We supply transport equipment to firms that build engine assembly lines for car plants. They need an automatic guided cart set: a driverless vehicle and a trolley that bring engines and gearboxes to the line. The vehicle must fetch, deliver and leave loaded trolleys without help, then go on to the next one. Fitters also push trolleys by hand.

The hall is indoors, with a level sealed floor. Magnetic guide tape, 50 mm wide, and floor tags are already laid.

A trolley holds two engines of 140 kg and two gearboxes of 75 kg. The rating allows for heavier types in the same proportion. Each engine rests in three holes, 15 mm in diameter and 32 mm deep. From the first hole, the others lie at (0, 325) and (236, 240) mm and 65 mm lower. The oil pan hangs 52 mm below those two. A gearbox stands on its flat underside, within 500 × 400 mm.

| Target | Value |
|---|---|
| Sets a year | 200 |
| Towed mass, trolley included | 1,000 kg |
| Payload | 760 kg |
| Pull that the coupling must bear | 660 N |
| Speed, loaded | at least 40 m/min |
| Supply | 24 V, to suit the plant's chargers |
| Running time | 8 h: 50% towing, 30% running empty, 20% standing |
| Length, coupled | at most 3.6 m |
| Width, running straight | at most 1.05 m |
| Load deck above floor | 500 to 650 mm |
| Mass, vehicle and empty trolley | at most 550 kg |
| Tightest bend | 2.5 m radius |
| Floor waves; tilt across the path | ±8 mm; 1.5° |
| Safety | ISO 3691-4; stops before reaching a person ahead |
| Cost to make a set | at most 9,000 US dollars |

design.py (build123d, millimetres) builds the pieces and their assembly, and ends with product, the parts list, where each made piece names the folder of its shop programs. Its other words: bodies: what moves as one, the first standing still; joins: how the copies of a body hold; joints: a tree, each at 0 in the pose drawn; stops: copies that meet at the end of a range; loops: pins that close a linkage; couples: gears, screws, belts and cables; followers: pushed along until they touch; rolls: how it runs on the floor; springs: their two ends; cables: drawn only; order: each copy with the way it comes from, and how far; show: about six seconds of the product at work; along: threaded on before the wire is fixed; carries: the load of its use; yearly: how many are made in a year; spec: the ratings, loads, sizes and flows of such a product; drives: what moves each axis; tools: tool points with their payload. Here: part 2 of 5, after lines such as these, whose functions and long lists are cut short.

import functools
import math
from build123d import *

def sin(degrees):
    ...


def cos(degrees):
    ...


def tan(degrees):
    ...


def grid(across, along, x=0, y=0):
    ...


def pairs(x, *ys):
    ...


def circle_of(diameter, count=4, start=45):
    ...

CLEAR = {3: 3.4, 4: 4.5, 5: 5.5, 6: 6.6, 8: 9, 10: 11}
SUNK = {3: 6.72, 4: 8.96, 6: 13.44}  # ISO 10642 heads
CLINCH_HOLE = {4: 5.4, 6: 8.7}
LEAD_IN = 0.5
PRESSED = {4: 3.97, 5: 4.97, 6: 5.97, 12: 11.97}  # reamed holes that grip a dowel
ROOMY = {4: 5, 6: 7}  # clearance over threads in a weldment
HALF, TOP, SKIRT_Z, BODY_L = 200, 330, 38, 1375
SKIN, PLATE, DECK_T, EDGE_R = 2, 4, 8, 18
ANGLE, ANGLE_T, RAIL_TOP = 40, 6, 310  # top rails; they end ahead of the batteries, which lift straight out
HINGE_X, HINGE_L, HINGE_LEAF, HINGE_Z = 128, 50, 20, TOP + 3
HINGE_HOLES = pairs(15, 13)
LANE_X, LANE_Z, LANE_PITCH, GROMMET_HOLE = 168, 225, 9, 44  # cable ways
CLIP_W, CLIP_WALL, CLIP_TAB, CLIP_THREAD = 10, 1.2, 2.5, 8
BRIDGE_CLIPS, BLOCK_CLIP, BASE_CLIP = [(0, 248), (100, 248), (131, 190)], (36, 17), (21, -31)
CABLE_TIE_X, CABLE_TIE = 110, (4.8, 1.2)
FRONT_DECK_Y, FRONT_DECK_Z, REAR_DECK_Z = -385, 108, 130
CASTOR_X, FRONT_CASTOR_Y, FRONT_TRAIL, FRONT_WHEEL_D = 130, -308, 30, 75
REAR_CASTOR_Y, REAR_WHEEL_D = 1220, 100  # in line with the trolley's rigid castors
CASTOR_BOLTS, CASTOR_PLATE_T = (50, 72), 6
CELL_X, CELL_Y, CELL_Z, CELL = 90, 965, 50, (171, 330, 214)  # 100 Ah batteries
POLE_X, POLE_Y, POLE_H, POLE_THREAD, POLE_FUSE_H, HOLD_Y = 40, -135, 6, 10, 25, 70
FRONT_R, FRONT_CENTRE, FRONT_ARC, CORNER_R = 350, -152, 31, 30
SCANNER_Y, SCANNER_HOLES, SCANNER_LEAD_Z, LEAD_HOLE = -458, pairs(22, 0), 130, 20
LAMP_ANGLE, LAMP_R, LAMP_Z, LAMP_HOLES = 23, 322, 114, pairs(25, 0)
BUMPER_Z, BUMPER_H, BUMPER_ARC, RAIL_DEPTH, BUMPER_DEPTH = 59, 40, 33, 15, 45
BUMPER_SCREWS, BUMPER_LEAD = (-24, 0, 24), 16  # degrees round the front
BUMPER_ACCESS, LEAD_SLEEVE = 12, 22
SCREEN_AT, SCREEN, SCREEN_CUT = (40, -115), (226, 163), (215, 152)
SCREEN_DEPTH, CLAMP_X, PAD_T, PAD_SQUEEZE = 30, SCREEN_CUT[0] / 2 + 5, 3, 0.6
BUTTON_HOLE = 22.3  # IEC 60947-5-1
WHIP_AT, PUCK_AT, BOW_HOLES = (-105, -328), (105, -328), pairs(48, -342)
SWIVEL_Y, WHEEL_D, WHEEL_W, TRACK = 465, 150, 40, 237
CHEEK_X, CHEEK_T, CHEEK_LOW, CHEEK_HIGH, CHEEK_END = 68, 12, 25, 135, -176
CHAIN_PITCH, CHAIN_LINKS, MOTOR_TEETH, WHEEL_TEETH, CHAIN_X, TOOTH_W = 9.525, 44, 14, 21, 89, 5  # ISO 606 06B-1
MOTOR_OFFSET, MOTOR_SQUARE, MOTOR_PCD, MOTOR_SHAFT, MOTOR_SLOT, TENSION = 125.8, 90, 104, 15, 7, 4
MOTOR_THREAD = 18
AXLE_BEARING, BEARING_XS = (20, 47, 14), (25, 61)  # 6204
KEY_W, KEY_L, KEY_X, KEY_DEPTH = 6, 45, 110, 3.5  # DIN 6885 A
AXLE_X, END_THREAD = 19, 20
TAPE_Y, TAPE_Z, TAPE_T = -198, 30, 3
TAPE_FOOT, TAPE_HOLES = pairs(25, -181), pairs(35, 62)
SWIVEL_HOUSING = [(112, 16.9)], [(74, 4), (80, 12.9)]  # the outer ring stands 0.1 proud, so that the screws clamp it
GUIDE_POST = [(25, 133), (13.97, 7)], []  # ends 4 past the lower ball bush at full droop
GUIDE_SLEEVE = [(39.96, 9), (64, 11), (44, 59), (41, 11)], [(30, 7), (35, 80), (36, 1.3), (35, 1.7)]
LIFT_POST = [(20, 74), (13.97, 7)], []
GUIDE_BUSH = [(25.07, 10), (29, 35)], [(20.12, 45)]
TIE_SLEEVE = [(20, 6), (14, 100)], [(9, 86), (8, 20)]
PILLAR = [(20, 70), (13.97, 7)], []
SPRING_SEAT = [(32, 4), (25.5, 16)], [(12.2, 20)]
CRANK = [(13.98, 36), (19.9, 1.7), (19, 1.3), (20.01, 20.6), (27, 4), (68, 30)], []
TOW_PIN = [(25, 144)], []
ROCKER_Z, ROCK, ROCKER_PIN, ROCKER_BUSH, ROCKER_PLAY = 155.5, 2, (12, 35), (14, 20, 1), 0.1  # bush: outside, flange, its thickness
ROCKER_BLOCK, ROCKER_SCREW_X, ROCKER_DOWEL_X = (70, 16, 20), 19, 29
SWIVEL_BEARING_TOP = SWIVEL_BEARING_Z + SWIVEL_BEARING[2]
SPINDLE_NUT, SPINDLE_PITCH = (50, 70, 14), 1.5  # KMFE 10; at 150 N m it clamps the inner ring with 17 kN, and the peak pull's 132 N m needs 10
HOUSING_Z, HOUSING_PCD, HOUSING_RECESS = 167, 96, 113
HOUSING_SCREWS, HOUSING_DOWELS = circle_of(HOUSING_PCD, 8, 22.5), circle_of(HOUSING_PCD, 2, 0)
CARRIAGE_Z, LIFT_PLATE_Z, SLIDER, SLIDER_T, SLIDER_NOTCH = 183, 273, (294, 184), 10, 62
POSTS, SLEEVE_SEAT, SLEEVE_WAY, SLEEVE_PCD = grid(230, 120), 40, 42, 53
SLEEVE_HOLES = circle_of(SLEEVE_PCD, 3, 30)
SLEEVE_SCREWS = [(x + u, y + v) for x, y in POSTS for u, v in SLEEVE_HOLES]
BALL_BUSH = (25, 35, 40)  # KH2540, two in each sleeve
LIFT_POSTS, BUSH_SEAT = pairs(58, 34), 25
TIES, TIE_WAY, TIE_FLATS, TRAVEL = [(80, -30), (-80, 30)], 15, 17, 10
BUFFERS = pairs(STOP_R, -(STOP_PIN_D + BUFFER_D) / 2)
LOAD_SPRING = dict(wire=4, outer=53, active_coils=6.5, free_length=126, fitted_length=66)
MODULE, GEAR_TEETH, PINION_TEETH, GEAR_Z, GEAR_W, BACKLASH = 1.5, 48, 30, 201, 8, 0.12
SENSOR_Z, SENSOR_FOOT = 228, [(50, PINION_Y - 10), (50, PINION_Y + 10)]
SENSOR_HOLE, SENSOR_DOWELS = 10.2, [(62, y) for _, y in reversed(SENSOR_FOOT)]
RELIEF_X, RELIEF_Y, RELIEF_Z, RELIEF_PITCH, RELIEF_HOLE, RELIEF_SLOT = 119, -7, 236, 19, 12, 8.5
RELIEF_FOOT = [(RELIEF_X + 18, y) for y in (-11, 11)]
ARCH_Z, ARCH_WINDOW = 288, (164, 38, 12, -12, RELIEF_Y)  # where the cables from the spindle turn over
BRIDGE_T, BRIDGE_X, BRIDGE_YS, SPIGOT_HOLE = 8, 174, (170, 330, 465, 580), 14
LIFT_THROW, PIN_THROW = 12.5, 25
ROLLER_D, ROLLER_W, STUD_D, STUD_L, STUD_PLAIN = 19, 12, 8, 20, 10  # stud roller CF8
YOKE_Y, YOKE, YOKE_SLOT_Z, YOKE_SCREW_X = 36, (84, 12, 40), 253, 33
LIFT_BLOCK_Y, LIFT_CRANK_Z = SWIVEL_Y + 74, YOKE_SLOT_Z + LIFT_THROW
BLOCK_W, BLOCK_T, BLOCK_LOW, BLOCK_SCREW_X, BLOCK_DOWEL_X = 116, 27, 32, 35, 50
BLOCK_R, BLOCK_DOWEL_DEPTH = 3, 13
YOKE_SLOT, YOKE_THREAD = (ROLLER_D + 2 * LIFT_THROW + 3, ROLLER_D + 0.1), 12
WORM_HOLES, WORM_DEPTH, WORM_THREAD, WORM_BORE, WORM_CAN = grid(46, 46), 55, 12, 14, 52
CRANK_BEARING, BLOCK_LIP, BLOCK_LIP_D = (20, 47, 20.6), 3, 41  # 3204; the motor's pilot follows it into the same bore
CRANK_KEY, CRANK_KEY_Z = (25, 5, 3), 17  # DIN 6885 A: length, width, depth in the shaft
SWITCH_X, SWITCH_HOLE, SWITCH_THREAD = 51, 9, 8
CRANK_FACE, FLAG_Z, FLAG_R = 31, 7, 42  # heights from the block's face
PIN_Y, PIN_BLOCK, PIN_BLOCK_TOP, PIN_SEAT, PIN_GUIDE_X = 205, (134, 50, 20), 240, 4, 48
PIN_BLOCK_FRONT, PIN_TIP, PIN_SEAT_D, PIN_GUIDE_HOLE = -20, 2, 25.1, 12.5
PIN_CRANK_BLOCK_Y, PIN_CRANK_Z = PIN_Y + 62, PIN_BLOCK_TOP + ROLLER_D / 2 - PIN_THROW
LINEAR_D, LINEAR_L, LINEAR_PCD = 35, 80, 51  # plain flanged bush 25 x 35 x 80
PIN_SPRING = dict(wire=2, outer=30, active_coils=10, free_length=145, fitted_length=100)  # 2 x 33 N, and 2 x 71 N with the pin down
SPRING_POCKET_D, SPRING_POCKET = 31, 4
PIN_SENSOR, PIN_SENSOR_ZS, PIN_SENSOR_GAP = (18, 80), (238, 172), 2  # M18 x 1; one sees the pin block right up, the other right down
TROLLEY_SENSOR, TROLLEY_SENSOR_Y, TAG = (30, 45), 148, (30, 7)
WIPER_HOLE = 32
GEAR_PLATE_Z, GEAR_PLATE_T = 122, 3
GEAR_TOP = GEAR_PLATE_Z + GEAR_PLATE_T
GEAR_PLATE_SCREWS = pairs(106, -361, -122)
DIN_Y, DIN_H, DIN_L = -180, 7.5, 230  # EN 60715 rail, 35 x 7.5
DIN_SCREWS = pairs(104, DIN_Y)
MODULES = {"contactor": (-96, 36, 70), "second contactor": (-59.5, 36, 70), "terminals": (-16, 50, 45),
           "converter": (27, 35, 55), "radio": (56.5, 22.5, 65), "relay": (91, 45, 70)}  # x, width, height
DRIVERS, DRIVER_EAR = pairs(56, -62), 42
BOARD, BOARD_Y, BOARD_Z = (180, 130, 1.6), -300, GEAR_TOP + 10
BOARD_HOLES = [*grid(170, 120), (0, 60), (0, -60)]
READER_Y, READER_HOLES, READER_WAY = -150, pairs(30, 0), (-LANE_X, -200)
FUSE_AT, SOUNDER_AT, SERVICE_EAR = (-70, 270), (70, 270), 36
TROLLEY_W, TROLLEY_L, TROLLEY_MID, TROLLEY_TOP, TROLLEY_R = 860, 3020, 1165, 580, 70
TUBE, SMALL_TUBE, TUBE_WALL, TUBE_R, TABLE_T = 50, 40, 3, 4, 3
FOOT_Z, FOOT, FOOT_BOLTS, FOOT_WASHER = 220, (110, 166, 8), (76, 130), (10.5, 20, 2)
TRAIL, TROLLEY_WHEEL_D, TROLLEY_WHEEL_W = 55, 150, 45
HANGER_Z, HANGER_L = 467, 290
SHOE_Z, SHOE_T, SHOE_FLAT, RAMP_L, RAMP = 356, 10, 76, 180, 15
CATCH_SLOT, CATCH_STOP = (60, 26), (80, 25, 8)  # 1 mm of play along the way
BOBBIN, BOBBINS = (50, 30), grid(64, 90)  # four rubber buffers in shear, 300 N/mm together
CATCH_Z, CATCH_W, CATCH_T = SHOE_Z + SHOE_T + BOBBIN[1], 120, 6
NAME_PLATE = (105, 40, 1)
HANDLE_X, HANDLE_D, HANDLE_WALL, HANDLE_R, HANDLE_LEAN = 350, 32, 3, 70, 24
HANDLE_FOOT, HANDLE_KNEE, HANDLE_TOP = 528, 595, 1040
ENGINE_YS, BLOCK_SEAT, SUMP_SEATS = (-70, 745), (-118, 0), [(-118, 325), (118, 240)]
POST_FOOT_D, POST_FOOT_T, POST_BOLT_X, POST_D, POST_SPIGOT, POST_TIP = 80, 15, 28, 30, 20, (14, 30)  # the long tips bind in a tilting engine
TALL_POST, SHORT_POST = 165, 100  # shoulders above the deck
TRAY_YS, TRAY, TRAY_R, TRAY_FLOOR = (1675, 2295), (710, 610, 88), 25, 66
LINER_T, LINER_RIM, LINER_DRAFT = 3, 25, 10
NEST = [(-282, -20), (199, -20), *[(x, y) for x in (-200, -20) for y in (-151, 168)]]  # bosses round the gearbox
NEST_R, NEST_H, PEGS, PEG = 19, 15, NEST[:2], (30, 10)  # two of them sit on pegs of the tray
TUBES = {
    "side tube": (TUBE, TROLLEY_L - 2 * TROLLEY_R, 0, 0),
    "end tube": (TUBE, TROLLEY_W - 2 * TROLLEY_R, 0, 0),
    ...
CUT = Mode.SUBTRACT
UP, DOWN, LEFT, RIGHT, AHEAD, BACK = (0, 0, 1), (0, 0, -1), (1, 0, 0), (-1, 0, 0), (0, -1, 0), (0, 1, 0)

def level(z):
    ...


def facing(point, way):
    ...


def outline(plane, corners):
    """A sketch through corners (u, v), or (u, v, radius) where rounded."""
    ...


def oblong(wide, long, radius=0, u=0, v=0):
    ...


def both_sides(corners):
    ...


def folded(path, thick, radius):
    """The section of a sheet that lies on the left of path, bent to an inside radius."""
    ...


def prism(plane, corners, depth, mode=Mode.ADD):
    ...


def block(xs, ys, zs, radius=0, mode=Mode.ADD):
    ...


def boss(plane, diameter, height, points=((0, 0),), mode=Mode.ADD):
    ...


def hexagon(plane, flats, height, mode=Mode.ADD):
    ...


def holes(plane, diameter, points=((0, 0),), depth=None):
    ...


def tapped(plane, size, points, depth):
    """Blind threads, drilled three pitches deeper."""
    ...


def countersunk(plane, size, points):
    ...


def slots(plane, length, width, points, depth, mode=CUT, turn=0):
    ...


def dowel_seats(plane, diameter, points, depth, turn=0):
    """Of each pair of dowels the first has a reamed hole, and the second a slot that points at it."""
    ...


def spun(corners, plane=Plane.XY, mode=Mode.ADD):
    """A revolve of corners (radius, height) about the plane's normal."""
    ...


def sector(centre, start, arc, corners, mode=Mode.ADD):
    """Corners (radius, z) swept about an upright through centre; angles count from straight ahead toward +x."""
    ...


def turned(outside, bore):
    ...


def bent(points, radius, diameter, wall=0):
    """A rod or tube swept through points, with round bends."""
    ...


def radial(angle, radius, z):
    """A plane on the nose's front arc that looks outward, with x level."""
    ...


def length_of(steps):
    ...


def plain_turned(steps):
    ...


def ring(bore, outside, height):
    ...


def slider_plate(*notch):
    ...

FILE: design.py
def make_carriage():
    """Notched at the back for the leads of the lift's sensors. The milled recess bears on the swivel bearing's outer ring."""
    with BuildPart() as plate:
        slider_plate((SLIDER_NOTCH, SWIVEL_HOUSING[0][0][0] / 2 + 4))
        holes(Plane.XY, SWIVEL_HOUSING[1][0][0])
        boss(Plane.XY, HOUSING_RECESS, SWIVEL_BEARING_TOP - CARRIAGE_Z, mode=CUT)
        holes(Plane.XY, SLEEVE_SEAT, POSTS)
        holes(Plane.XY, CLEAR[5], SLEEVE_SCREWS)
        holes(Plane.XY, PRESSED[4], SENSOR_DOWELS)
        holes(Plane.XY, CLEAR[6], HOUSING_SCREWS)
        dowel_seats(Plane.XY, 5, HOUSING_DOWELS, SLIDER_T)
        holes(Plane.XY, TIE_WAY, TIES)
        holes(Plane.XY, 10, BUFFERS)
        holes(Plane.XY, 4, SENSOR_FOOT + [(side * x, RELIEF_Y + y) for side in (1, -1) for x, y in RELIEF_FOOT])
    return plate.part


def make_lift_plate():
    """Notched at the back for the crank and for its block."""
    disc, switches = CRANK[0][-1][0] / 2 + 4, LIFT_BLOCK_Y - SWIVEL_Y - 20
    with BuildPart() as plate:
        slider_plate((SLIDER_NOTCH, switches), (disc, switches), (disc, YOKE_Y + YOKE[1] / 2))
        holes(Plane.XY, SLEEVE_WAY, POSTS)
        holes(Plane.XY, BUSH_SEAT, LIFT_POSTS)
        holes(Plane.XY, CLEAR[8], TIES)
        prism(Plane.XY, oblong(*ARCH_WINDOW), SLIDER_T, CUT)
        holes(Plane.XY, CLEAR[5], pairs(YOKE_SCREW_X, YOKE_Y))
    return plate.part


def make_yoke():
    """Lies flat: y up from its top edge. The roller runs in the slot."""
    wide, thick, high = YOKE
    with BuildPart() as yoke:
        prism(Plane.XY, oblong(wide, high, BLOCK_R, 0, -high / 2), thick)
        slots(Plane.XY, *YOKE_SLOT, [(0, YOKE_SLOT_Z - LIFT_PLATE_Z)], thick)
        tapped(Plane((0, 0, thick / 2), LEFT, BACK), 5, pairs(YOKE_SCREW_X, 0), YOKE_THREAD)
    return yoke.part


BRIDGE_SPIGOTS = [(x, SWIVEL_Y + y) for x, y in POSTS + LIFT_POSTS] + pairs(PIN_GUIDE_X, PIN_Y)
BLOCK_YS = (LIFT_BLOCK_Y + BLOCK_T / 2, PIN_CRANK_BLOCK_Y + BLOCK_T / 2)
BLOCK_DOWELS = pairs(BLOCK_DOWEL_X, *BLOCK_YS)
LINEAR_SCREWS = [(x, PIN_Y + y) for x, y in circle_of(LINEAR_PCD)]


def make_bridge():
    x, front, back, tongue = BRIDGE_X + 14, BRIDGE_YS[0] - 16, BRIDGE_YS[-1] + 16, TROLLEY_SENSOR[0] / 2 + 9
    with BuildPart() as bridge:
        prism(Plane.XY, both_sides([(tongue, TROLLEY_SENSOR_Y - tongue, 10), (tongue, front, 5), (x, front, 10), (x, back, 10)]), BRIDGE_T)
        holes(Plane.XY, TROLLEY_SENSOR[0] + 0.5, [(0, TROLLEY_SENSOR_Y)])
        holes(Plane.XY, 4, BRIDGE_CLIPS)
        holes(Plane.XY, ROOMY[6], pairs(BRIDGE_X, *BRIDGE_YS))
        holes(Plane.XY, SPIGOT_HOLE, BRIDGE_SPIGOTS)
        holes(Plane.XY, LINEAR_D + 0.3, [(0, PIN_Y)])
        holes(Plane.XY, 5, LINEAR_SCREWS)
        holes(Plane.XY, CLEAR[8], pairs(BLOCK_SCREW_X, *BLOCK_YS))
        dowel_seats(Plane.XY, 6, BLOCK_DOWELS, BRIDGE_T)
        holes(Plane.XY, 18, [(x, SWIVEL_Y + y) for x, y in TIES + pairs(YOKE_SCREW_X, YOKE_Y)])  # room for the lifted screws
        prism(Plane.XY, oblong(220, 70, 20, 0, 335), BRIDGE_T, CUT)  # hand hole to the plugs
        prism(Plane((0, SWIVEL_Y, 0)), oblong(*ARCH_WINDOW), BRIDGE_T, CUT)
    return bridge.part


def hanging_post(steps):
    with BuildPart() as post:
        turned(*steps)
        tapped(level(length_of(steps)), 8, [(0, 0)], END_THREAD)
    return post.part


def make_guide_post():
    return hanging_post(GUIDE_POST)


def make_lift_post():
    return hanging_post(LIFT_POST)


def make_guide_sleeve():
    """Holds two ball bushes and guides a spring; its upper shoulder is the bump stop."""
    with BuildPart() as sleeve:
        turned(*GUIDE_SLEEVE)
        holes(Plane.XY, 5, SLEEVE_HOLES)
    return sleeve.part


def make_guide_bush():
    return plain_turned(GUIDE_BUSH)


def make_tie_sleeve():
    """Its head is the droop stop. The tie screw takes all of its thread while the springs are still free, and so jacks the pack shut or open."""
    outside, (way, (size, _)) = TIE_SLEEVE
    head, high = outside[0]
    with BuildPart() as sleeve:
        turned(outside, [])
        boss(Plane.XY, *way, mode=CUT)
        holes(Plane.XY, size)
        for side in (1, -1):
            block((side * TIE_FLATS / 2, side * head), (-head / 2, head / 2), (0, high), mode=CUT)
    return sleeve.part


def spring(sizes):
    return ring(sizes["outer"] - 2 * sizes["wire"], sizes["outer"], sizes["fitted_length"])


def make_load_spring():
    return spring(LOAD_SPRING)


def crank_block(high):
    """The crank's axis is z, the block's face z = 0; its top edge, high above the axis, lies under the bridge."""
    top = Plane((0, high, -BLOCK_T / 2), LEFT, BACK)
    with BuildPart() as piece:
        block((-BLOCK_W / 2, BLOCK_W / 2), (-BLOCK_LOW, high), (-BLOCK_T, 0), BLOCK_R)
        holes(Plane.XY, BLOCK_LIP_D)
        boss(level(-BLOCK_T), CRANK_BEARING[1], BLOCK_T - BLOCK_LIP, mode=CUT)
        tapped(facing((0, 0, -BLOCK_T), DOWN), 5, WORM_HOLES, WORM_THREAD)
        tapped(Plane.XY, 3, pairs(SWITCH_X, -SWITCH_HOLE, SWITCH_HOLE), SWITCH_THREAD)
        tapped(top, 8, pairs(BLOCK_SCREW_X, 0), END_THREAD)
        holes(top, PRESSED[6], pairs(BLOCK_DOWEL_X, 0), BLOCK_DOWEL_DEPTH)
    return piece.part


def make_lift_crank_block():
    with BuildPart() as piece:
        add(crank_block(RAIL_TOP - LIFT_CRANK_Z))
        tapped(facing((BLOCK_CLIP[0], -BLOCK_LOW, -BLOCK_CLIP[1]), AHEAD), 4, [(0, 0)], CLIP_THREAD)
    return piece.part


def make_pin_crank_block():
    return crank_block(RAIL_TOP - PIN_CRANK_Z)


def crank_key(mode):
    length, wide, deep = CRANK_KEY
    slots(Plane((WORM_BORE / 2 - deep, 0, CRANK_KEY_Z), UP, LEFT), length, wide, [(0, 0)], wide, mode)


THROWS = [(0, -LIFT_THROW), (0, PIN_THROW)]


def make_crank():
    """One crankshaft for both drives: the lift's throw below the axis, the pin's above. A dowel in the rim is the sensors' flag."""
    length = length_of(CRANK)
    with BuildPart() as crank:
        turned(*CRANK)
        crank_key(CUT)
        tapped(level(length), STUD_D, THROWS, STUD_L + 2)
        holes(facing((CRANK[0][-1][0] / 2, 0, length - CRANK_FACE + FLAG_Z), LEFT), PRESSED[6], depth=BLOCK_DOWEL_DEPTH)
    return crank.part


# ---- Tow pin

def make_tow_pin():
    radius, length = TOW_PIN[0][0][0] / 2, length_of(TOW_PIN)
    with BuildPart() as pin:
        spun([(0, 0), (radius - LEAD_IN, 0), (radius, LEAD_IN), (radius, length - PIN_TIP), (radius - PIN_TIP, length), (0, length)])
        tapped(facing((0, 0, 0), DOWN), 10, [(0, 0)], END_THREAD)
    return pin.part


def make_pin_block():
    wide, long, high = PIN_BLOCK
    with BuildPart() as piece:
        block((-wide / 2, wide / 2), (PIN_BLOCK_FRONT, PIN_BLOCK_FRONT + long), (-high, 0), BLOCK_R)
        holes(Plane.XY, PIN_SEAT_D, depth=PIN_SEAT)
        holes(Plane.XY, CLEAR[10])
        holes(Plane.XY, PIN_GUIDE_HOLE, pairs(PIN_GUIDE_X, 0))
        boss(level(-high), SPRING_POCKET_D, SPRING_POCKET, pairs(PIN_GUIDE_X, 0), CUT)
    return piece.part


def make_pillar():
    with BuildPart() as pillar:
        turned(*PILLAR)
        tapped(level(length_of(PILLAR)), 8, [(0, 0)], END_THREAD)
        tapped(facing((0, 0, 0), DOWN), 10, [(0, 0)], END_THREAD)
    return pillar.part


def make_spring_seat():
    return plain_turned(SPRING_SEAT)


def make_pin_spring():
    return spring(PIN_SPRING)


# ---- Electrics

DRIVER_SCREWS = [(x, y + side * DRIVER_EAR) for x, y in DRIVERS for side in (1, -1)]
STANDOFFS = [(x, BOARD_Y + y) for x, y in BOARD_HOLES]


def make_electrics_plate():
    with BuildPart() as plate:
        block((-115, 115), (-372, -12), (0, GEAR_PLATE_T), 5)
        holes(Plane.XY, CLEAR[4], GEAR_PLATE_SCREWS)
        holes(Plane.XY, 3, DIN_SCREWS + DRIVER_SCREWS + STANDOFFS)
    return plate.part


def make_control_board():
    with BuildPart() as board:
        prism(Plane.XY, oblong(*BOARD[:2]), BOARD[2])
        holes(Plane.XY, 3.2, BOARD_HOLES)
    return board.part


# ---- Trolley

def tube(name):
    """Square tube along z about its middle; a mitre leans toward +x."""
    size, length, start, end = TUBES[name]
    with BuildPart() as piece:
        with BuildSketch():
            RectangleRounded(size, size, TUBE_R)
            RectangleRounded(size - 2 * TUBE_WALL, size - 2 * TUBE_WALL, TUBE_R - TUBE_WALL, mode=CUT)
        extrude(amount=length / 2 + size, both=True)
        split(bisect_by=facing((0, 0, -length / 2), (-sin(start), 0, cos(start))))
        split(bisect_by=facing((0, 0, length / 2), (sin(end), 0, -cos(end))))
    return piece.part


def make_side_tube():
    return tube("side tube")


def make_end_tube():
    return tube("end tube")


def make_cross_tube():
    return tube("cross tube")


def make_stringer():
    return tube("stringer")


def make_leg():
    return tube("leg")


def make_hanger_stub():
    return tube("hanger stub")


def make_hanger_side():
    return tube("hanger side")


def make_hanger_beam():
    return tube("hanger beam")


def make_guide_rail():
    return tube("guide rail")


def make_guide_flare():
    return tube("guide flare")


def make_guide_tie():
    return tube("guide tie")


def make_front_stay():
    return tube("front stay")


def make_rear_stay():
    return tube("rear stay")


def make_tube_cap():
    with BuildPart() as cap:
        prism(level(-TUBE_WALL), oblong(*[TUBE - 2 * TUBE_WALL - 0.2] * 2, 1.5), TUBE_WALL)
    return cap.part


def make_frame_corner():
    with BuildPart() as corner:
        sector((0, 0), 0, 90, oblong(TUBE_WALL, TUBE, 0, TROLLEY_R - TUBE_WALL / 2))
    return corner.part


TALL_POSTS = [(BLOCK_SEAT[0], engine + BLOCK_SEAT[1]) for engine in ENGINE_YS]
SHORT_POSTS = [(x, engine + y) for engine in ENGINE_YS for x, y in SUMP_SEATS]
POST_BOLTS = [(x + side * POST_BOLT_X, y) for x, y in TALL_POSTS + SHORT_POSTS for side in (1, -1)]


def make_trolley_deck():
    with BuildPart() as deck:
        prism(Plane.XY, oblong(TROLLEY_W, TROLLEY_L, TROLLEY_R, 0, TROLLEY_MID), TABLE_T)
        holes(Plane.XY, CLEAR[8], POST_BOLTS)
    return deck.part


def make_foot_plate():
    with BuildPart() as plate:
        prism(Plane.XY, oblong(*FOOT[:2], 3), FOOT[2])
        holes(Plane.XY, CLEAR[10], [*grid(*FOOT_BOLTS), (0, 0)])  # the middle hole vents the leg
    return plate.part


def make_tow_catch():
    reach, high = (HANGER_L - TUBE) / 2, HANGER_Z + 10 - CATCH_Z
    with BuildPart() as catch:
        prism(Plane.YZ.offset(-CATCH_W / 2), folded([(-reach, high), (-reach, 0), (reach, 0), (reach, high)], CATCH_T, 8), CATCH_W)
        holes(Plane.XY, CLEAR[10], BOBBINS)
    return catch.part


def make_catch_shoe():
    """The raised pin comes from behind, is pressed down by the ramp, meets the stop and springs into the slot."""
    path = [(-SHOE_FLAT, 0), (SHOE_FLAT, 0), (SHOE_FLAT + RAMP_L * cos(RAMP), RAMP_L * sin(RAMP))]
    with BuildPart() as shoe:
        prism(Plane.YZ.offset(-CATCH_W / 2), folded(path, SHOE_T, 25), CATCH_W)
        prism(Plane.XY, oblong(*CATCH_SLOT, 3, 0, (CATCH_SLOT[1] - TOW_PIN[0][0][0]) / 2), SHOE_T, CUT)
        holes(Plane.XY, 10, BOBBINS)
        holes(Plane.XY, 4, [(0, TROLLEY_SENSOR_Y - PIN_Y)])
    return shoe.part


def make_catch_stop():
    wide, long, thick = CATCH_STOP
    with BuildPart() as stop:
        prism(level(-thick), oblong(wide, long, 3, 0, -(long + TOW_PIN[0][0][0]) / 2), thick)
    return stop.part


def make_name_plate():
    with BuildPart() as plate:
        prism(Plane.XY, oblong(*NAME_PLATE[:2], 2), NAME_PLATE[2])
    return plate.part


def make_handle():
    knee, high = HANDLE_KNEE - HANDLE_FOOT, HANDLE_TOP - HANDLE_FOOT
    with BuildPart() as handle:
        bent(both_sides([(-HANDLE_X, 0, 0), (-HANDLE_X, 0, knee), (-HANDLE_X, (knee - high) * tan(HANDLE_LEAN), high)]), HANDLE_R, HANDLE_D, HANDLE_WALL)
    return handle.part


def make_post_foot():
    with BuildPart() as foot:
        boss(Plane.XY, POST_FOOT_D, POST_FOOT_T)
        holes(Plane.XY, POST_SPIGOT + 0.4)
        holes(Plane.XY, CLEAR[8], pairs(POST_BOLT_X, 0))
    return foot.part


def engine_post(shoulder):
    return [(POST_SPIGOT, POST_FOOT_T - 2), (POST_D, shoulder - POST_FOOT_T), POST_TIP], []


def make_tall_post():
    return plain_turned(engine_post(TALL_POST))


def make_short_post():
    return plain_turned(engine_post(SHORT_POST))


def make_tray_wall():
    """One of two halves."""
    x, y = TRAY[0] / 2, TRAY[1] / 2
    with BuildPart() as wall:
        prism(Plane.XY, folded([(x, 0), (x, y), (-x, y), (-x, 0)], SKIN, TRAY_R - SKIN), TRAY[2])
    return wall.part


def make_tray_floor():
    with BuildPart() as floor:
        prism(Plane.XY, oblong(TRAY[0] - 2 * SKIN, TRAY[1] - 2 * SKIN, TRAY_R), TABLE_T)
        holes(Plane.XY, 20)  # vent
    return floor.part


def make_tray_peg():
    with BuildPart() as peg:
        boss(Plane.XY, *PEG)
    return peg.part


def liner_hollow(inset):
    """The liner's well, from its floor to above the rim, on the underside (inset 0) or the upper side."""
    deep = TRAY[2] - TRAY_FLOOR
    wide, long = [size - 2 * (LINER_RIM + deep * tan(LINER_DRAFT) + inset * tan(45 - LINER_DRAFT / 2)) for size in TRAY[:2]]
    foot = NEST_R + inset * tan(45 - LINER_DRAFT / 2)
    with BuildPart() as well:
        extrude(outline(level(inset), oblong(wide, long, 40 - inset)), deep, taper=-LINER_DRAFT)
        for x, y in NEST:
            spun([(0, 0), (foot, 0), (foot - NEST_H * tan(LINER_DRAFT), NEST_H, 6 + inset), (0, NEST_H)], Plane((x, y, inset)), CUT)
        prism(level(deep + inset), oblong(TRAY[0] + 40, TRAY[1] + 40), 20)
        fillet(well.edges().group_by(Axis.Z)[0], 9 - inset)
        fillet(well.faces().filter_by(Plane.XY).sort_by(Axis.Z)[-2].inner_wires()[0].edges(), 6 + inset)
    return well.part


def make_tray_liner():
    with BuildPart() as liner:
        prism(level(-1), oblong(*TRAY[:2], TRAY_R), TRAY[2] - TRAY_FLOOR + 10)
        add(liner_hollow(0), mode=Mode.INTERSECT)
        add(liner_hollow(LINER_T), mode=CUT)
    return liner.part


# ---- Standard parts

CAP_HEAD = {3: (5.5, 2.5), 4: (7, 3), 5: (8.5, 4), 6: (10, 5), 8: (13, 6), 10: (16, 8)}  # head, key
BUTTON_HEAD = {3: (5.7, 2), 4: (7.6, 2.5), 6: (10.5, 4), 8: (14, 5)}
HEX = {3: (5.5, 2, 2.4), 6: (10, 4, 5.2), 8: (13, 5.3, 6.8), 10: (16, 6.4, 8.4)}  # flats, head, nut


@functools.cache
def make_screw(code):
    standard, size = code.split(" M")
    d, length = (int(n) for n in size.split("x"))
    with BuildPart() as screw:
        boss(level(-length), d, length)
        if standard == "ISO4762":
            boss(Plane.XY, CAP_HEAD[d][0], d)
            hexagon(level(0.45 * d), CAP_HEAD[d][1], d, CUT)
        elif standard == "ISO7380":
            r, high = BUTTON_HEAD[d][0] / 2, 0.55 * d
            spun([(0, 0), (r, 0), (r, 0.15 * high), (0.75 * r, 0.75 * high, 0.6 * r), (0.45 * r, high), (0, high)])
            hexagon(level(0.2 * d), BUTTON_HEAD[d][1], d, CUT)
        elif standard == "ISO10642":
            spun([(0, 0), (SUNK[d] / 2, 0), (0, -SUNK[d] / 2)])
            hexagon(level(-0.4 * d), BUTTON_HEAD[d][1], d, CUT)
        elif standard == "ISO4017":
            hexagon(Plane.XY, *HEX[d][:2])
        elif standard == "ISO4026":
            hexagon(level(-0.6 * d), d / 2, d, CUT)
    return screw.part


def make_nut(d, flats, high):
    with BuildPart() as nut:
        hexagon(Plane.XY, flats, high)
        holes(Plane.XY, d)
    return nut.part


def make_clinch_nut(d, outside, high):
    with BuildPart() as nut:
        boss(Plane.XY, outside, high)
        boss(level(-0.9), CLINCH_HOLE[d], 0.9)
        holes(Plane.XY, d)
    return nut.part


def make_lock_nut(d, high):
    flats, _, body = HEX[d]
    with BuildPart() as nut:
        hexagon(Plane.XY, flats, body)
        spun([(0, body), (0.47 * flats, body), (0.4 * flats, high), (0, high)])
        holes(Plane.XY, d)
    return nut.part


def make_spindle_nut():
    bore, outside, high = SPINDLE_NUT
    with BuildPart() as nut:
        boss(Plane.XY, bore + 8, 1)
        boss(level(1), outside, high - 1)
        holes(Plane.XY, bore)
        with PolarLocations(outside / 2, 4):
            Box(5, 6, 2 * high, mode=CUT)
    return nut.part


def make_dowel(d, length):
    return plain_turned(([(d, length)], []))


def make_shoulder_screw(length):
    with BuildPart() as screw:
        spun([(0, 9), (9, 9), (9, 0), (6, 0), (6, -length), (5, -length), (5, -length - 16), (0, -length - 16)])
        hexagon(level(4), 6, 6, CUT)
    return screw.part


def make_standoff():
    with BuildPart() as standoff:
        hexagon(Plane.XY, 5.5, BOARD_Z - GEAR_TOP)
        boss(level(-6), 3, 6)
        boss(level(3), 3, 10, mode=CUT)
    return standoff.part


def make_circlip(bore, outside, thick):
    with BuildPart() as clip:
        sector((0, 0), 10, 340, oblong((outside - bore) / 2, thick, 0, (outside + bore) / 4, thick / 2))
    return clip.part


def make_key():
    with BuildPart() as key:
        slots(Plane((AXLE_BEARING[0] / 2 - KEY_DEPTH, 0, 0), UP, LEFT), KEY_L, KEY_W, [(0, 0)], KEY_W, Mode.ADD)
    return key.part


def make_grommet(hole, bore, sheet, lip):
    r = hole / 2
    with BuildPart() as grommet:
        spun([(bore / 2, -lip, 1), (r + 3, -lip), (r + 3, 0), (r, 0), (r, sheet), (r + 3, sheet), (r + 3, sheet + lip), (bore / 2, sheet + lip, 1)])
    return grommet.part


def make_cable_entry(ways):
    with BuildPart() as entry:
        boss(Plane.XY, GROMMET_HOLE, PLATE)
        for z in (-2, PLATE):
            boss(level(z), GROMMET_HOLE + 6, 2)
        for column, row, d in ways:
            holes(Plane.XY, d, [(LANE_PITCH * column, LANE_PITCH * row)])
    return entry.part


def make_cable_clip(eye, reach):
    r = eye / 2 + CLIP_WALL
    with BuildPart() as clip:
        block((-CLIP_W / 2, reach + r + 2), (-CLIP_W / 2, CLIP_W / 2), (0, CLIP_TAB), 1)
        prism(Plane.XZ.offset(-CLIP_W / 2), [(reach - r, 0), (reach + r, 0), (reach + r, 2 * r, eye / 2), (reach - r, 2 * r, eye / 2)], CLIP_W)
        holes(Plane.XZ, eye, [(reach, r)])
        holes(Plane.XY, CLEAR[4])
    return clip.part


def make_cable_tie():
    """Round the lift motor's can and two 3 mm leads under it."""
    r, (wide, thick) = WORM_CAN / 2, CABLE_TIE
    with BuildPart() as tie:
        for radius, mode in ((r + thick, Mode.ADD), (r, CUT)):
            boss(Plane.XY, 2 * radius, wide, mode=mode)
            prism(Plane.XY, both_sides([(3, -radius - 3), (12, 3 - radius)]), wide, mode)
        block((r + thick / 2, r + 6), (-3, 3), (-1, wide + 1))
    return tie.part


def make_pin_wiper():
    with BuildPart() as wiper:
        add(make_grommet(WIPER_HOLE, 28, SKIN, 1.5))
        add(Pos(0, 0, -1) * ring(24.5, 30, 0.8))  # the lip is 0.5 smaller than the pin
    return wiper.part


def make_tube_plug():
    bore = HANDLE_D / 2 - HANDLE_WALL
    barbs = [corner for z in (2, 6, 10) for corner in ((bore - 1.5, z), (bore + 0.02, z), (bore + 0.02, z + 1.5))]  # as squeezed in the tube
    with BuildPart() as plug:
        spun([(0, -3), (HANDLE_D / 2, -3, 2), (HANDLE_D / 2, 0), (bore - 1.5, 0), *barbs, (bore - 1.5, 14), (0, 14)])
    return plug.part


def make_crank_key():
    with BuildPart() as key:
        crank_key(Mode.ADD)
    return key.part


def make_rocker_bush():
    outside, flange, thick = ROCKER_BUSH
    with BuildPart() as bush:
        boss(Plane.XY, outside + 0.04, ROCKER_BLOCK[1])
        boss(level(-thick), flange, thick)
        holes(Plane.XY, ROCKER_PIN[0] + 0.05)
    return bush.part


def make_ball_bush():
    bore, outside, length = BALL_BUSH
    return plain_turned(([(outside + 0.015, length)], [(bore + 0.04, length)]))

def make_catch_buffer():
    with BuildPart() as buffer:
        boss(Plane.XY, *BOBBIN)
        boss(level(-SHOE_T), 10, SHOE_T)
        holes(level(BOBBIN[1]), 10, depth=12)
    return buffer.part


def make_linear_bearing():
    with BuildPart() as bearing:
        spun([(12.53, 8 - LINEAR_L), (LINEAR_D / 2 - 1, 8 - LINEAR_L), (LINEAR_D / 2, 9 - LINEAR_L), (LINEAR_D / 2, 0), (31, 0), (31, 8), (12.53, 8)])
        holes(Plane.XY, CLEAR[5], circle_of(LINEAR_PCD))
        holes(level(8), 9, circle_of(LINEAR_PCD), 5)
    return bearing.part


def make_cam_roller():
    with BuildPart() as roller:
        boss(Plane.XY, 13, ROLLER_W)
        boss(level(0.5), ROLLER_D, ROLLER_W - 1)
        boss(level(-STUD_L), STUD_D, STUD_L)
        hexagon(level(ROLLER_W - 4), 4, 4, CUT)
    return roller.part


# ---- Bought drive parts

MOTOR_PLUG = (MOTOR_SQUARE / 2 + 12, -38, -CHEEK_X)


def make_drive_motor():
    with BuildPart() as motor:
        prism(level(-60), oblong(MOTOR_SQUARE, MOTOR_SQUARE, 6), 60)  # gearhead
        prism(level(-118), oblong(MOTOR_SQUARE - 2, MOTOR_SQUARE - 2, 14), 58)  # stator
        boss(level(-150), 70, 32)  # brake
        bent([(0, 30, -134), (0, 48, -134), (0, 48, -180)], 8, 8)  # its latching release lever, reached through the skirt's notch; drawn fixed
        boss(level(-190), 16, 20, [(0, 48)])
        block((-10, 10), (33, 45), (-150, -140))  # the lever's switch
        block((30, 48), (-47, -20), (-CHEEK_X - 10, -CHEEK_X + 10), 2)  # terminal box
        boss(Plane.XY, 40, 3)
        boss(facing(MOTOR_PLUG, RIGHT), 16, 16)
        holes(Plane.XY, MOTOR_SHAFT + 0.1, depth=30)
        holes(Plane.XY, 6, circle_of(MOTOR_PCD), MOTOR_THREAD)
    return motor.part


def make_motor_shaft():
    with BuildPart() as shaft:
        boss(level(-30), MOTOR_SHAFT, 68)
        block((5, MOTOR_SHAFT / 2 + 2), (-2.5, 2.5), (16, 37))
    return shaft.part


def pitch_radius(teeth):
    return CHAIN_PITCH / 2 / sin(180 / teeth)


def keyed_bore(bore, key, depth):
    holes(Plane.XY, bore)
    block((0, bore / 2 + depth), (-key / 2, key / 2), (-1, WHEEL_W + 1), mode=CUT)


def sprocket(teeth, hub, length):
    r = pitch_radius(teeth)
    with BuildSketch() as disc:
        Circle(r + 2)
        with PolarLocations(r, teeth):
            Circle(3.45, mode=CUT)
            Polygon((-1.4, -3.1), (3, -5.1), (3, 5.1), (-1.4, 3.1), align=None, mode=CUT)
    extrude(disc.sketch, TOOTH_W)
    boss(Plane.XY, hub, length)


def make_wheel_sprocket():
    with BuildPart() as wheel:
        sprocket(WHEEL_TEETH, 46, 12)
        keyed_bore(AXLE_BEARING[0], KEY_W, 2.8)
    return wheel.part


def make_motor_sprocket():
    with BuildPart() as wheel:
        sprocket(MOTOR_TEETH, 31, 19)
        keyed_bore(MOTOR_SHAFT, 5, 2.3)
        boss(facing((0, 0, 13), BACK), 5, 20, mode=CUT)
    return wheel.part


def make_chain():
    large, small = pitch_radius(WHEEL_TEETH), pitch_radius(MOTOR_TEETH)
    lean = math.degrees(math.asin((large - small) / MOTOR_OFFSET))
    with BuildLine() as half:
        wrap = CenterArc((0, 0), large, 0, 90 + lean)
        end = CenterArc((-MOTOR_OFFSET, 0), small, 90 + lean, 90 - lean)
        Line(wrap @ 1, end @ 0)
    upper = [half.wire() @ (2 * k / CHAIN_LINKS) for k in range(CHAIN_LINKS // 2 + 1)]
    pins = [(p.X, p.Y) for p in upper] + [(p.X, -p.Y) for p in upper[-2:0:-1]]
    with BuildPart() as chain:
        for z in (-4.9, 2.9):
            with BuildSketch(level(z)):
                for grow, mode in ((4.1, Mode.ADD), (-4.1, CUT)):
                    with BuildLine():
                        wrap = CenterArc((0, 0), large + grow, -90 - lean, 180 + 2 * lean)
                        end = CenterArc((-MOTOR_OFFSET, 0), small + grow, 90 + lean, 180 - 2 * lean)
                        Line(wrap @ 1, end @ 0)
                        Line(end @ 1, wrap @ 0)
                    make_face(mode=mode)
            extrude(amount=2)
        boss(level(-6), 3.3, 12, pins)
        boss(level(-2.9), 6.35, 5.8, pins)
    return chain.part


def make_wheel_hub():
    r = WHEEL_D / 2 - 14
    with BuildPart() as hub:
        spun([(0, 0), (22, 0), (25, 14), (r - 9, 14), (r - 6, 0), (r, 0), (r, WHEEL_W), (r - 6, WHEEL_W), (r - 9, WHEEL_W - 14), (25, WHEEL_W - 14), (22, WHEEL_W), (0, WHEEL_W)])
        keyed_bore(AXLE_BEARING[0], KEY_W, 2.8)
    return hub.part


def make_tread(diameter, wide, thick, edge):
    r = diameter / 2
    with BuildPart() as tread:
        spun([(r - thick, -wide / 2), (r, -wide / 2, edge), (r, wide / 2, edge), (r - thick, wide / 2)])
    return tread.part


WORM_PLUG = (125, 0, -27)


def make_worm_motor():
    with BuildPart() as motor:
        block((-34, 54), (-34, 34), (-WORM_DEPTH, 0), 8)
        boss(facing(WORM_PLUG, RIGHT), WORM_CAN, 75)
        add(ring(BLOCK_LIP_D, CRANK_BEARING[1] - 0.03, BLOCK_T - BLOCK_LIP - CRANK_BEARING[2]))  # pilot
        holes(Plane.XY, 22.1)
        holes(Plane.XY, CLEAR[5], WORM_HOLES)
    return motor.part


def make_worm_shaft():
    with BuildPart() as shaft:
        boss(level(-WORM_DEPTH), 22, WORM_DEPTH)
        holes(Plane.XY, WORM_BORE + 0.02)
        block((0, WORM_BORE / 2 + 2.3), (-CRANK_KEY[1] / 2, CRANK_KEY[1] / 2), (-WORM_DEPTH, 0), mode=CUT)
    return shaft.part


def make_pin_sensor():
    return plain_turned(([PIN_SENSOR], []))


def make_trolley_sensor():
    return plain_turned(([TROLLEY_SENSOR], []))


def make_trolley_tag():
    with BuildPart() as tag:
        turned([TAG], [])
        countersunk(level(TAG[1]), 4, [(0, 0)])
    return tag.part


def make_proximity_switch():
    with BuildPart() as switch:
        block((-7, 7), (-15, 15), (0, 14), 2)
        holes(Plane.XY, CLEAR[3], [(0, -SWITCH_HOLE), (0, SWITCH_HOLE)])
    return switch.part


def make_angle_sensor():
    with BuildPart() as sensor:
        spun([(3.03, -8), (5, -8), (5, 0), (18, 0), (18, 24, 2), (0, 24), (0, 12), (3.03, 12)])
    return sensor.part


def make_sensor_shaft():
    with BuildPart() as shaft:
        boss(level(GEAR_Z - SENSOR_Z), 5.98, SENSOR_Z - GEAR_Z + 12)
        block((2.5, 4), (-3, 3), (GEAR_Z - SENSOR_Z, -9), mode=CUT)
    return shaft.part


def make_tape_sensor():
    with BuildPart() as sensor:
        block((-90, 90), (-17, 0), (TAPE_Z, TAPE_Z + 50), 2)
        holes(Plane.XZ, 4, TAPE_HOLES, 10)
    return sensor.part


# ---- Castors, each standing on z = 0 under the middle of its plate

def castor_plate(size, bolts, screw, top):
    prism(level(top - CASTOR_PLATE_T), oblong(*size, 8), CASTOR_PLATE_T)
    holes(level(top), CLEAR[screw], grid(*bolts), CASTOR_PLATE_T)


def fork_legs(corners, gap, thick):
    for x in (gap / 2, -gap / 2 - thick):
        prism(Plane.YZ.offset(x), corners, thick)


def bolt_heads(y, z, wide, flats, high):
    for side in (1, -1):
        hexagon(facing((side * wide / 2, y, z), (side, 0, 0)), flats, high)


def make_front_castor_plate():
    with BuildPart() as plate:
        castor_plate((70, 95), CASTOR_BOLTS, 8, FRONT_DECK_Z)
        spun([(0, 85), (10, 85), (10, 87.9), (6, 87.9), (6, 96), (26, 96), (26, 102), (0, 102)])
    return plate.part


def make_front_castor_fork():
    z = FRONT_WHEEL_D / 2
    with BuildPart() as fork:
        spun([(6.05, 88), (30, 88), (30, 96, 3), (6.05, 96)])
        fork_legs([(-20, 88), (FRONT_TRAIL - 10, z - 11, 8), (FRONT_TRAIL + 14, z - 11, 8), (FRONT_TRAIL + 6, 70), (20, 88)], 34, 3)
        boss(facing((-17, FRONT_TRAIL, z), LEFT), 10, 34)
        bolt_heads(FRONT_TRAIL, z, 40, 13, 6)
    return fork.part


def make_rear_castor_fork():
    z, top = REAR_WHEEL_D / 2, REAR_DECK_Z - CASTOR_PLATE_T
    with BuildPart() as fork:
        castor_plate((70, 95), CASTOR_BOLTS, 8, REAR_DECK_Z)
        fork_legs([(-24, top), (-13, z - 12, 8), (13, z - 12, 8), (24, top)], 34, 3)
        boss(facing((-17, 0, z), LEFT), 10, 34)
        bolt_heads(0, z, 40, 13, 6)
    return fork.part


def make_castor_wheel(diameter):
    r = diameter / 2
    half = [(5.04, 16.8), (11, 16.8), (12, 10), (r - 13, 10), (r - 11, 15), (r, 15, 5)]
    with BuildPart() as wheel:
        spun([(u, -v, *rest) for u, v, *rest in half] + half[::-1])
    return wheel.part


def sprung_fork():
    """Side plates with the rocker, and the spring box ahead of the wheel."""
    z = TROLLEY_WHEEL_D / 2
    fork_legs([(-34, 192), (34, 192), (18, 122, 15), (TRAIL + 18, z + 18, 10), (TRAIL + 18, z - 18, 12), (TRAIL - 25, z - 18, 20), (-34, 92)], 54, 5)
    prism(Plane.YZ.offset(-32), [(-28, 92), (-92, 84, 8), (-98, 150, 8), (-70, 168), (-28, 168)], 64)
    prism(Plane.XZ.offset(90), oblong(52, 52, 4, 0, 120), 12, CUT)
    block((-32, 32), (-80, -30), (176, 182), 4)
    boss(level(168), 24, 8, [(0, -56)])
    boss(facing((-27, TRAIL, z), LEFT), 16, 54)
    for y, high in ((8, 98), (-26, 128)):
        bolt_heads(y, high, 64, 17, 7)


def make_trolley_castor_plate():
    with BuildPart() as plate:
        castor_plate((100, 156), FOOT_BOLTS, 10, FOOT_Z)
        spun([(0, 188), (16, 188), (16, 191.9), (10, 191.9), (10, 205), (42, 205), (42, 214), (0, 214)])
    return plate.part


def make_trolley_swivel_fork():
    with BuildPart() as fork:
        sprung_fork()
        spun([(10.05, 192), (48, 192), (48, 205, 5), (10.05, 205)])
    return fork.part


def make_trolley_rigid_fork():
    with BuildPart() as fork:
        sprung_fork()
        block((-32, 32), (-40, 40), (192, FOOT_Z - CASTOR_PLATE_T))
        castor_plate((100, 156), FOOT_BOLTS, 10, FOOT_Z)
    return fork.part


def make_castor_brake():
    z = TROLLEY_WHEEL_D / 2
    with BuildPart() as brake:
        fork_legs([(TRAIL - 16, z - 14, 10), (TRAIL + 16, z - 14, 10), (TRAIL + 20, 140, 20), (125, 160), (125, 180), (70, 180, 15), (TRAIL - 16, 140, 20)], 64, 3)
        prism(Plane.YZ.offset(-32), folded([(85, 177), (135, 177), (152, 150)], 3, 4), 64)
        prism(Plane.YZ.offset(-14), folded([(95, 178), (118, 190), (150, 190)], 3, 4), 28)
        bolt_heads(TRAIL, z, 70, 19, 9)
        for side in (1, -1):
            for y, high, r in ((92, 169, 5), (TRAIL - 7, z + 20, 3)):  # rivets of the pedal and of the side plate
                spun([(0, 0), (r, 0), (r, 2.5, 2), (0, 2.5)], facing((side * 35, y, high), (side, 0, 0)))
    return brake.part


def make_trolley_wheel_hub():
    r, w = TROLLEY_WHEEL_D / 2 - 14, TROLLEY_WHEEL_W / 2
    half = [(8.04, 26.8), (20, 26.8), (23, 8), (r - 8, 8), (r - 5, w), (r, w)]
    with BuildPart() as hub:
        spun([(u, -v) for u, v in half] + half[::-1])
    return hub.part


def make_hinge_leaf(side):
    """About the pin; the fixed leaf (side -1) has the pin and both outer knuckles."""
    low = TOP - HINGE_Z
    with BuildPart() as leaf:
        block((-HINGE_L / 2, HINGE_L / 2), (side * 3.5, side * HINGE_LEAF), (low, low + 2))
        for start, end in [(-8.3, 8.3)] if side > 0 else [(-HINGE_L / 2, -8.5), (8.5, HINGE_L / 2)]:
            boss(Plane.YZ.offset(start), 5.8, end - start)
            block((start, end), (0, side * 4), (low, low + 2))
        countersunk(level(low + 2), 3, [(x, side * y) for x, y in HINGE_HOLES])
        boss(Plane.YZ.offset(-9), 3.1 if side > 0 else 3, 18, mode=CUT if side > 0 else Mode.ADD)
    return leaf.part


# ---- Bought electrics. Panel devices stand on the panel's face.

DEVICE_DEPTH, BEZEL_H, ISOLATOR_DEPTH = 42, 9, 67


def barrel(high=0):
    boss(level(-14), 22, 14 + high)
    block((-8, 8), (-7, 7), (-DEVICE_DEPTH, -14), 2)


def make_touchscreen():
    with BuildPart() as screen:
        prism(Plane.XY, oblong(*SCREEN, 5), 6)
        chamfer(screen.edges().group_by(Axis.Z)[-1], 1.5)
        prism(level(5), oblong(SCREEN[0] - 26, SCREEN[1] - 32, 2, 0, 5), 1, CUT)
        prism(level(-SCREEN_DEPTH), oblong(SCREEN_CUT[0] - 1, SCREEN_CUT[1] - 1, 3), SCREEN_DEPTH)
        holes(level(-SCREEN_DEPTH), 4, pairs(95, -30, 30), 10)
    return screen.part


def make_screen_fascia():
    with BuildPart() as fascia:
        prism(level(5), oblong(SCREEN[0] - 26, SCREEN[1] - 32, 2, 0, 5), 1)
        prism(level(5), oblong(156, 92, 0, 0, 3), 1, CUT)
    return fascia.part


def make_screen_glass():
    with BuildPart() as glass:
        prism(level(5), oblong(156, 92, 0, 0, 3), 1)
    return glass.part


def make_screen_clamp():
    with BuildPart() as clamp:
        prism(Plane.XZ.offset(-40), folded([(86, -SCREEN_DEPTH - SKIN), (CLAMP_X, -SCREEN_DEPTH - SKIN), (CLAMP_X, PAD_SQUEEZE - PAD_T - SKIN)], SKIN, SKIN), 80)
        holes(Plane.XY, CLEAR[4], [(95, -30), (95, 30)], 2 * SCREEN_DEPTH)
    return clamp.part


def make_clamp_pad():
    with BuildPart() as pad:
        block((CLAMP_X - 4, CLAMP_X + 2), (-42, 42), (-SKIN - PAD_T, -SKIN))
    return pad.part


def make_legend_plate():
    with BuildPart() as plate:
        prism(Plane.XY, both_sides([(15, -15, 12), (15, 42, 3)]), 1)
        block((-15, 15), (17, 42), (1, 3), 3)
        block((-12, 12), (21, 38), (2, 3), 1, CUT)
        holes(Plane.XY, BUTTON_HOLE)
    return plate.part


def make_bezel():
    with BuildPart() as bezel:
        spun([(11, 1), (14.5, 1), (14.5, BEZEL_H + 2, 2), (12, BEZEL_H + 2), (12, BEZEL_H - 3), (11, BEZEL_H - 3)])
    return bezel.part


def make_operator(kind):
    """A push button, a selector with its grip, or a lock with its key."""
    with BuildPart() as operator:
        barrel(BEZEL_H - 3)
        spun([(0, BEZEL_H - 3), (12, BEZEL_H - 3), (12, BEZEL_H + 5, 2), (0, BEZEL_H + 5)])
        if kind == "selector":
            prism(Plane.YZ.offset(-3), [(-11, 13), (11, 13), (10, 29, 3), (-8, 25, 3)], 6)
        elif kind == "key":
            prism(Plane.YZ.offset(-1), both_sides([(4, 13), (4, 19), (11, 23, 3), (11, 38, 6)]), 2)
    return operator.part


def make_stop_button():
    with BuildPart() as button:
        barrel(2)
        spun([(0, 2), (14.5, 2), (14.5, 14), (12, 15), (12, 24), (20, 25), (20, 35, 4), (0, 38)])
    return button.part


def make_battery_meter():
    with BuildPart() as meter:
        barrel()
        prism(Plane.XY, oblong(50, 34, 2), 6)
        prism(level(5), oblong(40, 20, 1), 1, CUT)
    return meter.part


def make_isolator_plate():
    with BuildPart() as plate:
        prism(Plane.XY, oblong(66, 66, 5), 11)
        spun([(0, 11), (31, 11), (29, 24), (0, 24)])
        for y in (-9, 9):
            block((-32, -24), (y - 4, y + 4), (14, 21), mode=CUT)  # padlock eyes
        boss(level(-14), 22, 14)
    return plate.part


def make_isolator_knob():
    with BuildPart() as knob:
        spun([(0, 24), (27, 24), (26, 31, 2), (0, 31)])
        prism(Plane.YZ.offset(-6), both_sides([(25, 30), (23, 43, 5)]), 12)
    return knob.part


def make_isolator_body():
    with BuildPart() as body:
        prism(level(-ISOLATOR_DEPTH), oblong(50, 50, 4), ISOLATOR_DEPTH - SKIN)
        holes(Plane.XY, 22, depth=18)
    return body.part


def make_whip_aerial():
    with BuildPart() as aerial:
        boss(level(-12), 8, 12)
        spun([(0, 0), (6, 0), (6, 12), (4.5, 14), (4.5, 36, 3), (0, 36)])
        spun([(0, 0), (4, 0), (2.5, 96, 2), (0, 96)], facing((0, 0, 31), (0, -cos(8), sin(8))))
    return aerial.part


def make_puck_aerial():
    with BuildPart() as aerial:
        spun([(0, -12), (4, -12), (4, 0), (10, 0), (10, 3), (7, 4), (7, 10), (12, 11), (12, 20, 4), (0, 20)])
    return aerial.part


def make_bow_handle():
    x = BOW_HOLES[0][0]
    with BuildPart() as handle:
        bent(both_sides([(x, 0, 0), (x, 0, 26)]), 10, 8)
        holes(Plane.XY, 4, pairs(x, 0), 10)
    return handle.part


def make_scanner_base():
    with BuildPart() as base:
        prism(Plane.XY, oblong(60, 60, 8), 40)
        holes(Plane.XY, 3, SCANNER_HOLES, 8)
    return base.part


def make_scanner_hood():
    with BuildPart() as hood:
        spun([(0, 40), (29, 40), (24, 75, 4), (0, 75)])
    return hood.part


def make_lamp():
    with BuildPart() as lamp:
        prism(Plane.XY, oblong(104, 52, 5), 20)
        holes(Plane.XY, 4, LAMP_HOLES, 9)
    return lamp.part


def make_bumper():
    back = FRONT_R + RAIL_DEPTH
    with BuildPart() as bumper:
        sector((0, FRONT_CENTRE), -BUMPER_ARC - 1, 2 * BUMPER_ARC + 2,
               [(back, -19), (back + BUMPER_DEPTH, -19, 12), (back + BUMPER_DEPTH, 15, 12), (back + 14, 15), (back + 13, 17), (back, 17)])
        for angle in BUMPER_SCREWS:
            holes(radial(angle, back, 0), 6, depth=12)
        boss(radial(BUMPER_LEAD, back - LEAD_SLEEVE, 0), 6, LEAD_SLEEVE + 2)  # sleeve of the lead
    return bumper.part


def make_battery():
    with BuildPart() as battery:
        prism(Plane.XY, oblong(CELL[0] - 3, CELL[1] - 3, 6), CELL[2] - 22)
        prism(level(CELL[2] - 22), oblong(*CELL[:2], 7), 22)
        boss(level(CELL[2]), 18, POLE_H, pairs(POLE_X, POLE_Y))
        holes(level(CELL[2] + POLE_H), 6, pairs(POLE_X, POLE_Y), POLE_THREAD)
        bent([(0, y, CELL[2] + z) for y, z in ((-60, -2), (-60, 32), (60, 32), (60, -2))], 15, 10)  # carrying handle
    return battery.part


def make_pole_fuse():
    with BuildPart() as fuse:
        block((-40, 12), (-11, 11), (0, POLE_FUSE_H), 3)
        holes(Plane.XY, CLEAR[6])
        boss(level(4), 13, POLE_FUSE_H, mode=CUT)
    return fuse.part


def make_capped_fitting():
    """The charging socket, or the battery bay's breather."""
    with BuildPart() as socket:
        spun([(0, -14), (14, -14), (14, 0), (21, 0), (21, 4), (16, 4), (16, 16), (19, 16), (19, 36, 4), (0, 36)])
    return socket.part


def make_din_rail():
    with BuildPart() as rail:
        prism(Plane.YZ.offset(-DIN_L / 2), both_sides([(13.5, -DIN_H), (13.5, -1), (17.5, -1), (17.5, 0), (12.5, 0), (12.5, 1 - DIN_H)]), DIN_L)
        holes(Plane.XY, CLEAR[3], [(x, 0) for x, _ in DIN_SCREWS])
    return rail.part


def make_module(name):
    _, wide, high = MODULES[name]
    with BuildPart() as module:
        prism(Plane.YZ.offset(-wide / 2), both_sides([(17.6, 0), (17.6, -1.05), (17, -1.05), (17.6, -3), (40, -3), (40, high - 20), (24, high - 20), (24, high)]), wide)
    return module.part


def make_driver():
    with BuildPart() as driver:
        prism(Plane.XY, oblong(100, 2 * DRIVER_EAR + 12, 3), 3)
        block((-50, 50), (-35, 35), (3, 35), 2)
        holes(Plane.XY, CLEAR[3], [(0, -DRIVER_EAR), (0, DRIVER_EAR)])
    return driver.part


def make_tag_reader():
    with BuildPart() as reader:
        prism(level(-40), oblong(80, 80, 8), 40)
        holes(Plane.XY, CLEAR[4], READER_HOLES)
    return reader.part


def service_ears():
    prism(Plane.XY, oblong(2 * SERVICE_EAR + 14, 22, 5), 4)
    holes(Plane.XY, CLEAR[4], pairs(SERVICE_EAR, 0))


def make_fuse_holder():
    with BuildPart() as holder:
        service_ears()
        prism(Plane.XY, oblong(56, 20, 3), 40)
    return holder.part


def make_sounder():
    with BuildPart() as sounder:
        service_ears()
        spun([(0, 0), (25, 0), (25, 35), (21, 35), (6, 24), (0, 24)])
    return sounder.part


# ---- The load. An engine's origin is on the deck under its crank, which runs along y, abreast of its tall post.

CRANKSHAFT_Z, TURBO_X, TURBO_Z = 255, -240, 552


def make_engine_block():
    with BuildPart() as engine:
        prism(Plane.XZ.offset(-400), both_sides([(140, TALL_POST), (140, 285, 40), (108, 350, 40), (108, 440)]), 435)
        block((-118, 118), (0, 440), (440, 600), 15)  # head
        prism(Plane.XZ.offset(-470), both_sides([(108, 600), (104, 655, 22)]), 440)  # cam cover
        prism(Plane.XZ.offset(-30), both_sides([(90, 440), (122, 560, 40), (112, 665, 45)]), 55)  # timing cover
        spun([(0, 660), (26, 660), (26, 715), (36, 722), (36, 748, 6), (0, 748)], Plane((-40, 45, 0)))  # oil filler
        for y in range(130, 400, 88):
            block((-28, 32), (y - 20, y + 20), (655, 692), 8)  # coils
            bent([(110, y - 40, 545), (225, y - 40, 545), (225, y - 40, 440)], 50, 46)  # intake runners
            prism(Plane.XZ.offset(-y + 30), both_sides([(148, 172), (148, 290), (116, 360), (116, 432)]), 12)  # ribs
        block((160, 262), (50, 400), (370, 445), 30)  # plenum
        bent([(-75, 100, 650), (-75, 110, 695), (-85, 250, 672), (-80, 450, 690), (-80, 460, 645)], 18, 16)  # loom
        bent([(100, 10, 640), (150, -10, 675), (190, -10, 610), (112, 20, 560)], 22, 20)  # hose
        spun([(0, 0), (50, 0), (50, 12), (80, 12), (80, 42), (66, 42), (60, 30), (16, 30), (16, 44), (0, 44)], facing((0, -35, CRANKSHAFT_Z), AHEAD))  # damper
        boss(facing((175, 130, 325), AHEAD), 125, 150)  # alternator
        boss(facing((175, -20, 325), AHEAD), 66, 50)
        for y, z in ((40, 270), (70, 225), (140, 265), (150, 200), (235, 205), (320, 250)):
            spun([(5, -4), (13, -4), (13, 14), (5, 14)], facing((-140, y, z), RIGHT))
        holes(level(TALL_POST), POST_TIP[0] + 1, [BLOCK_SEAT], POST_TIP[1] + 2)
    return engine.part
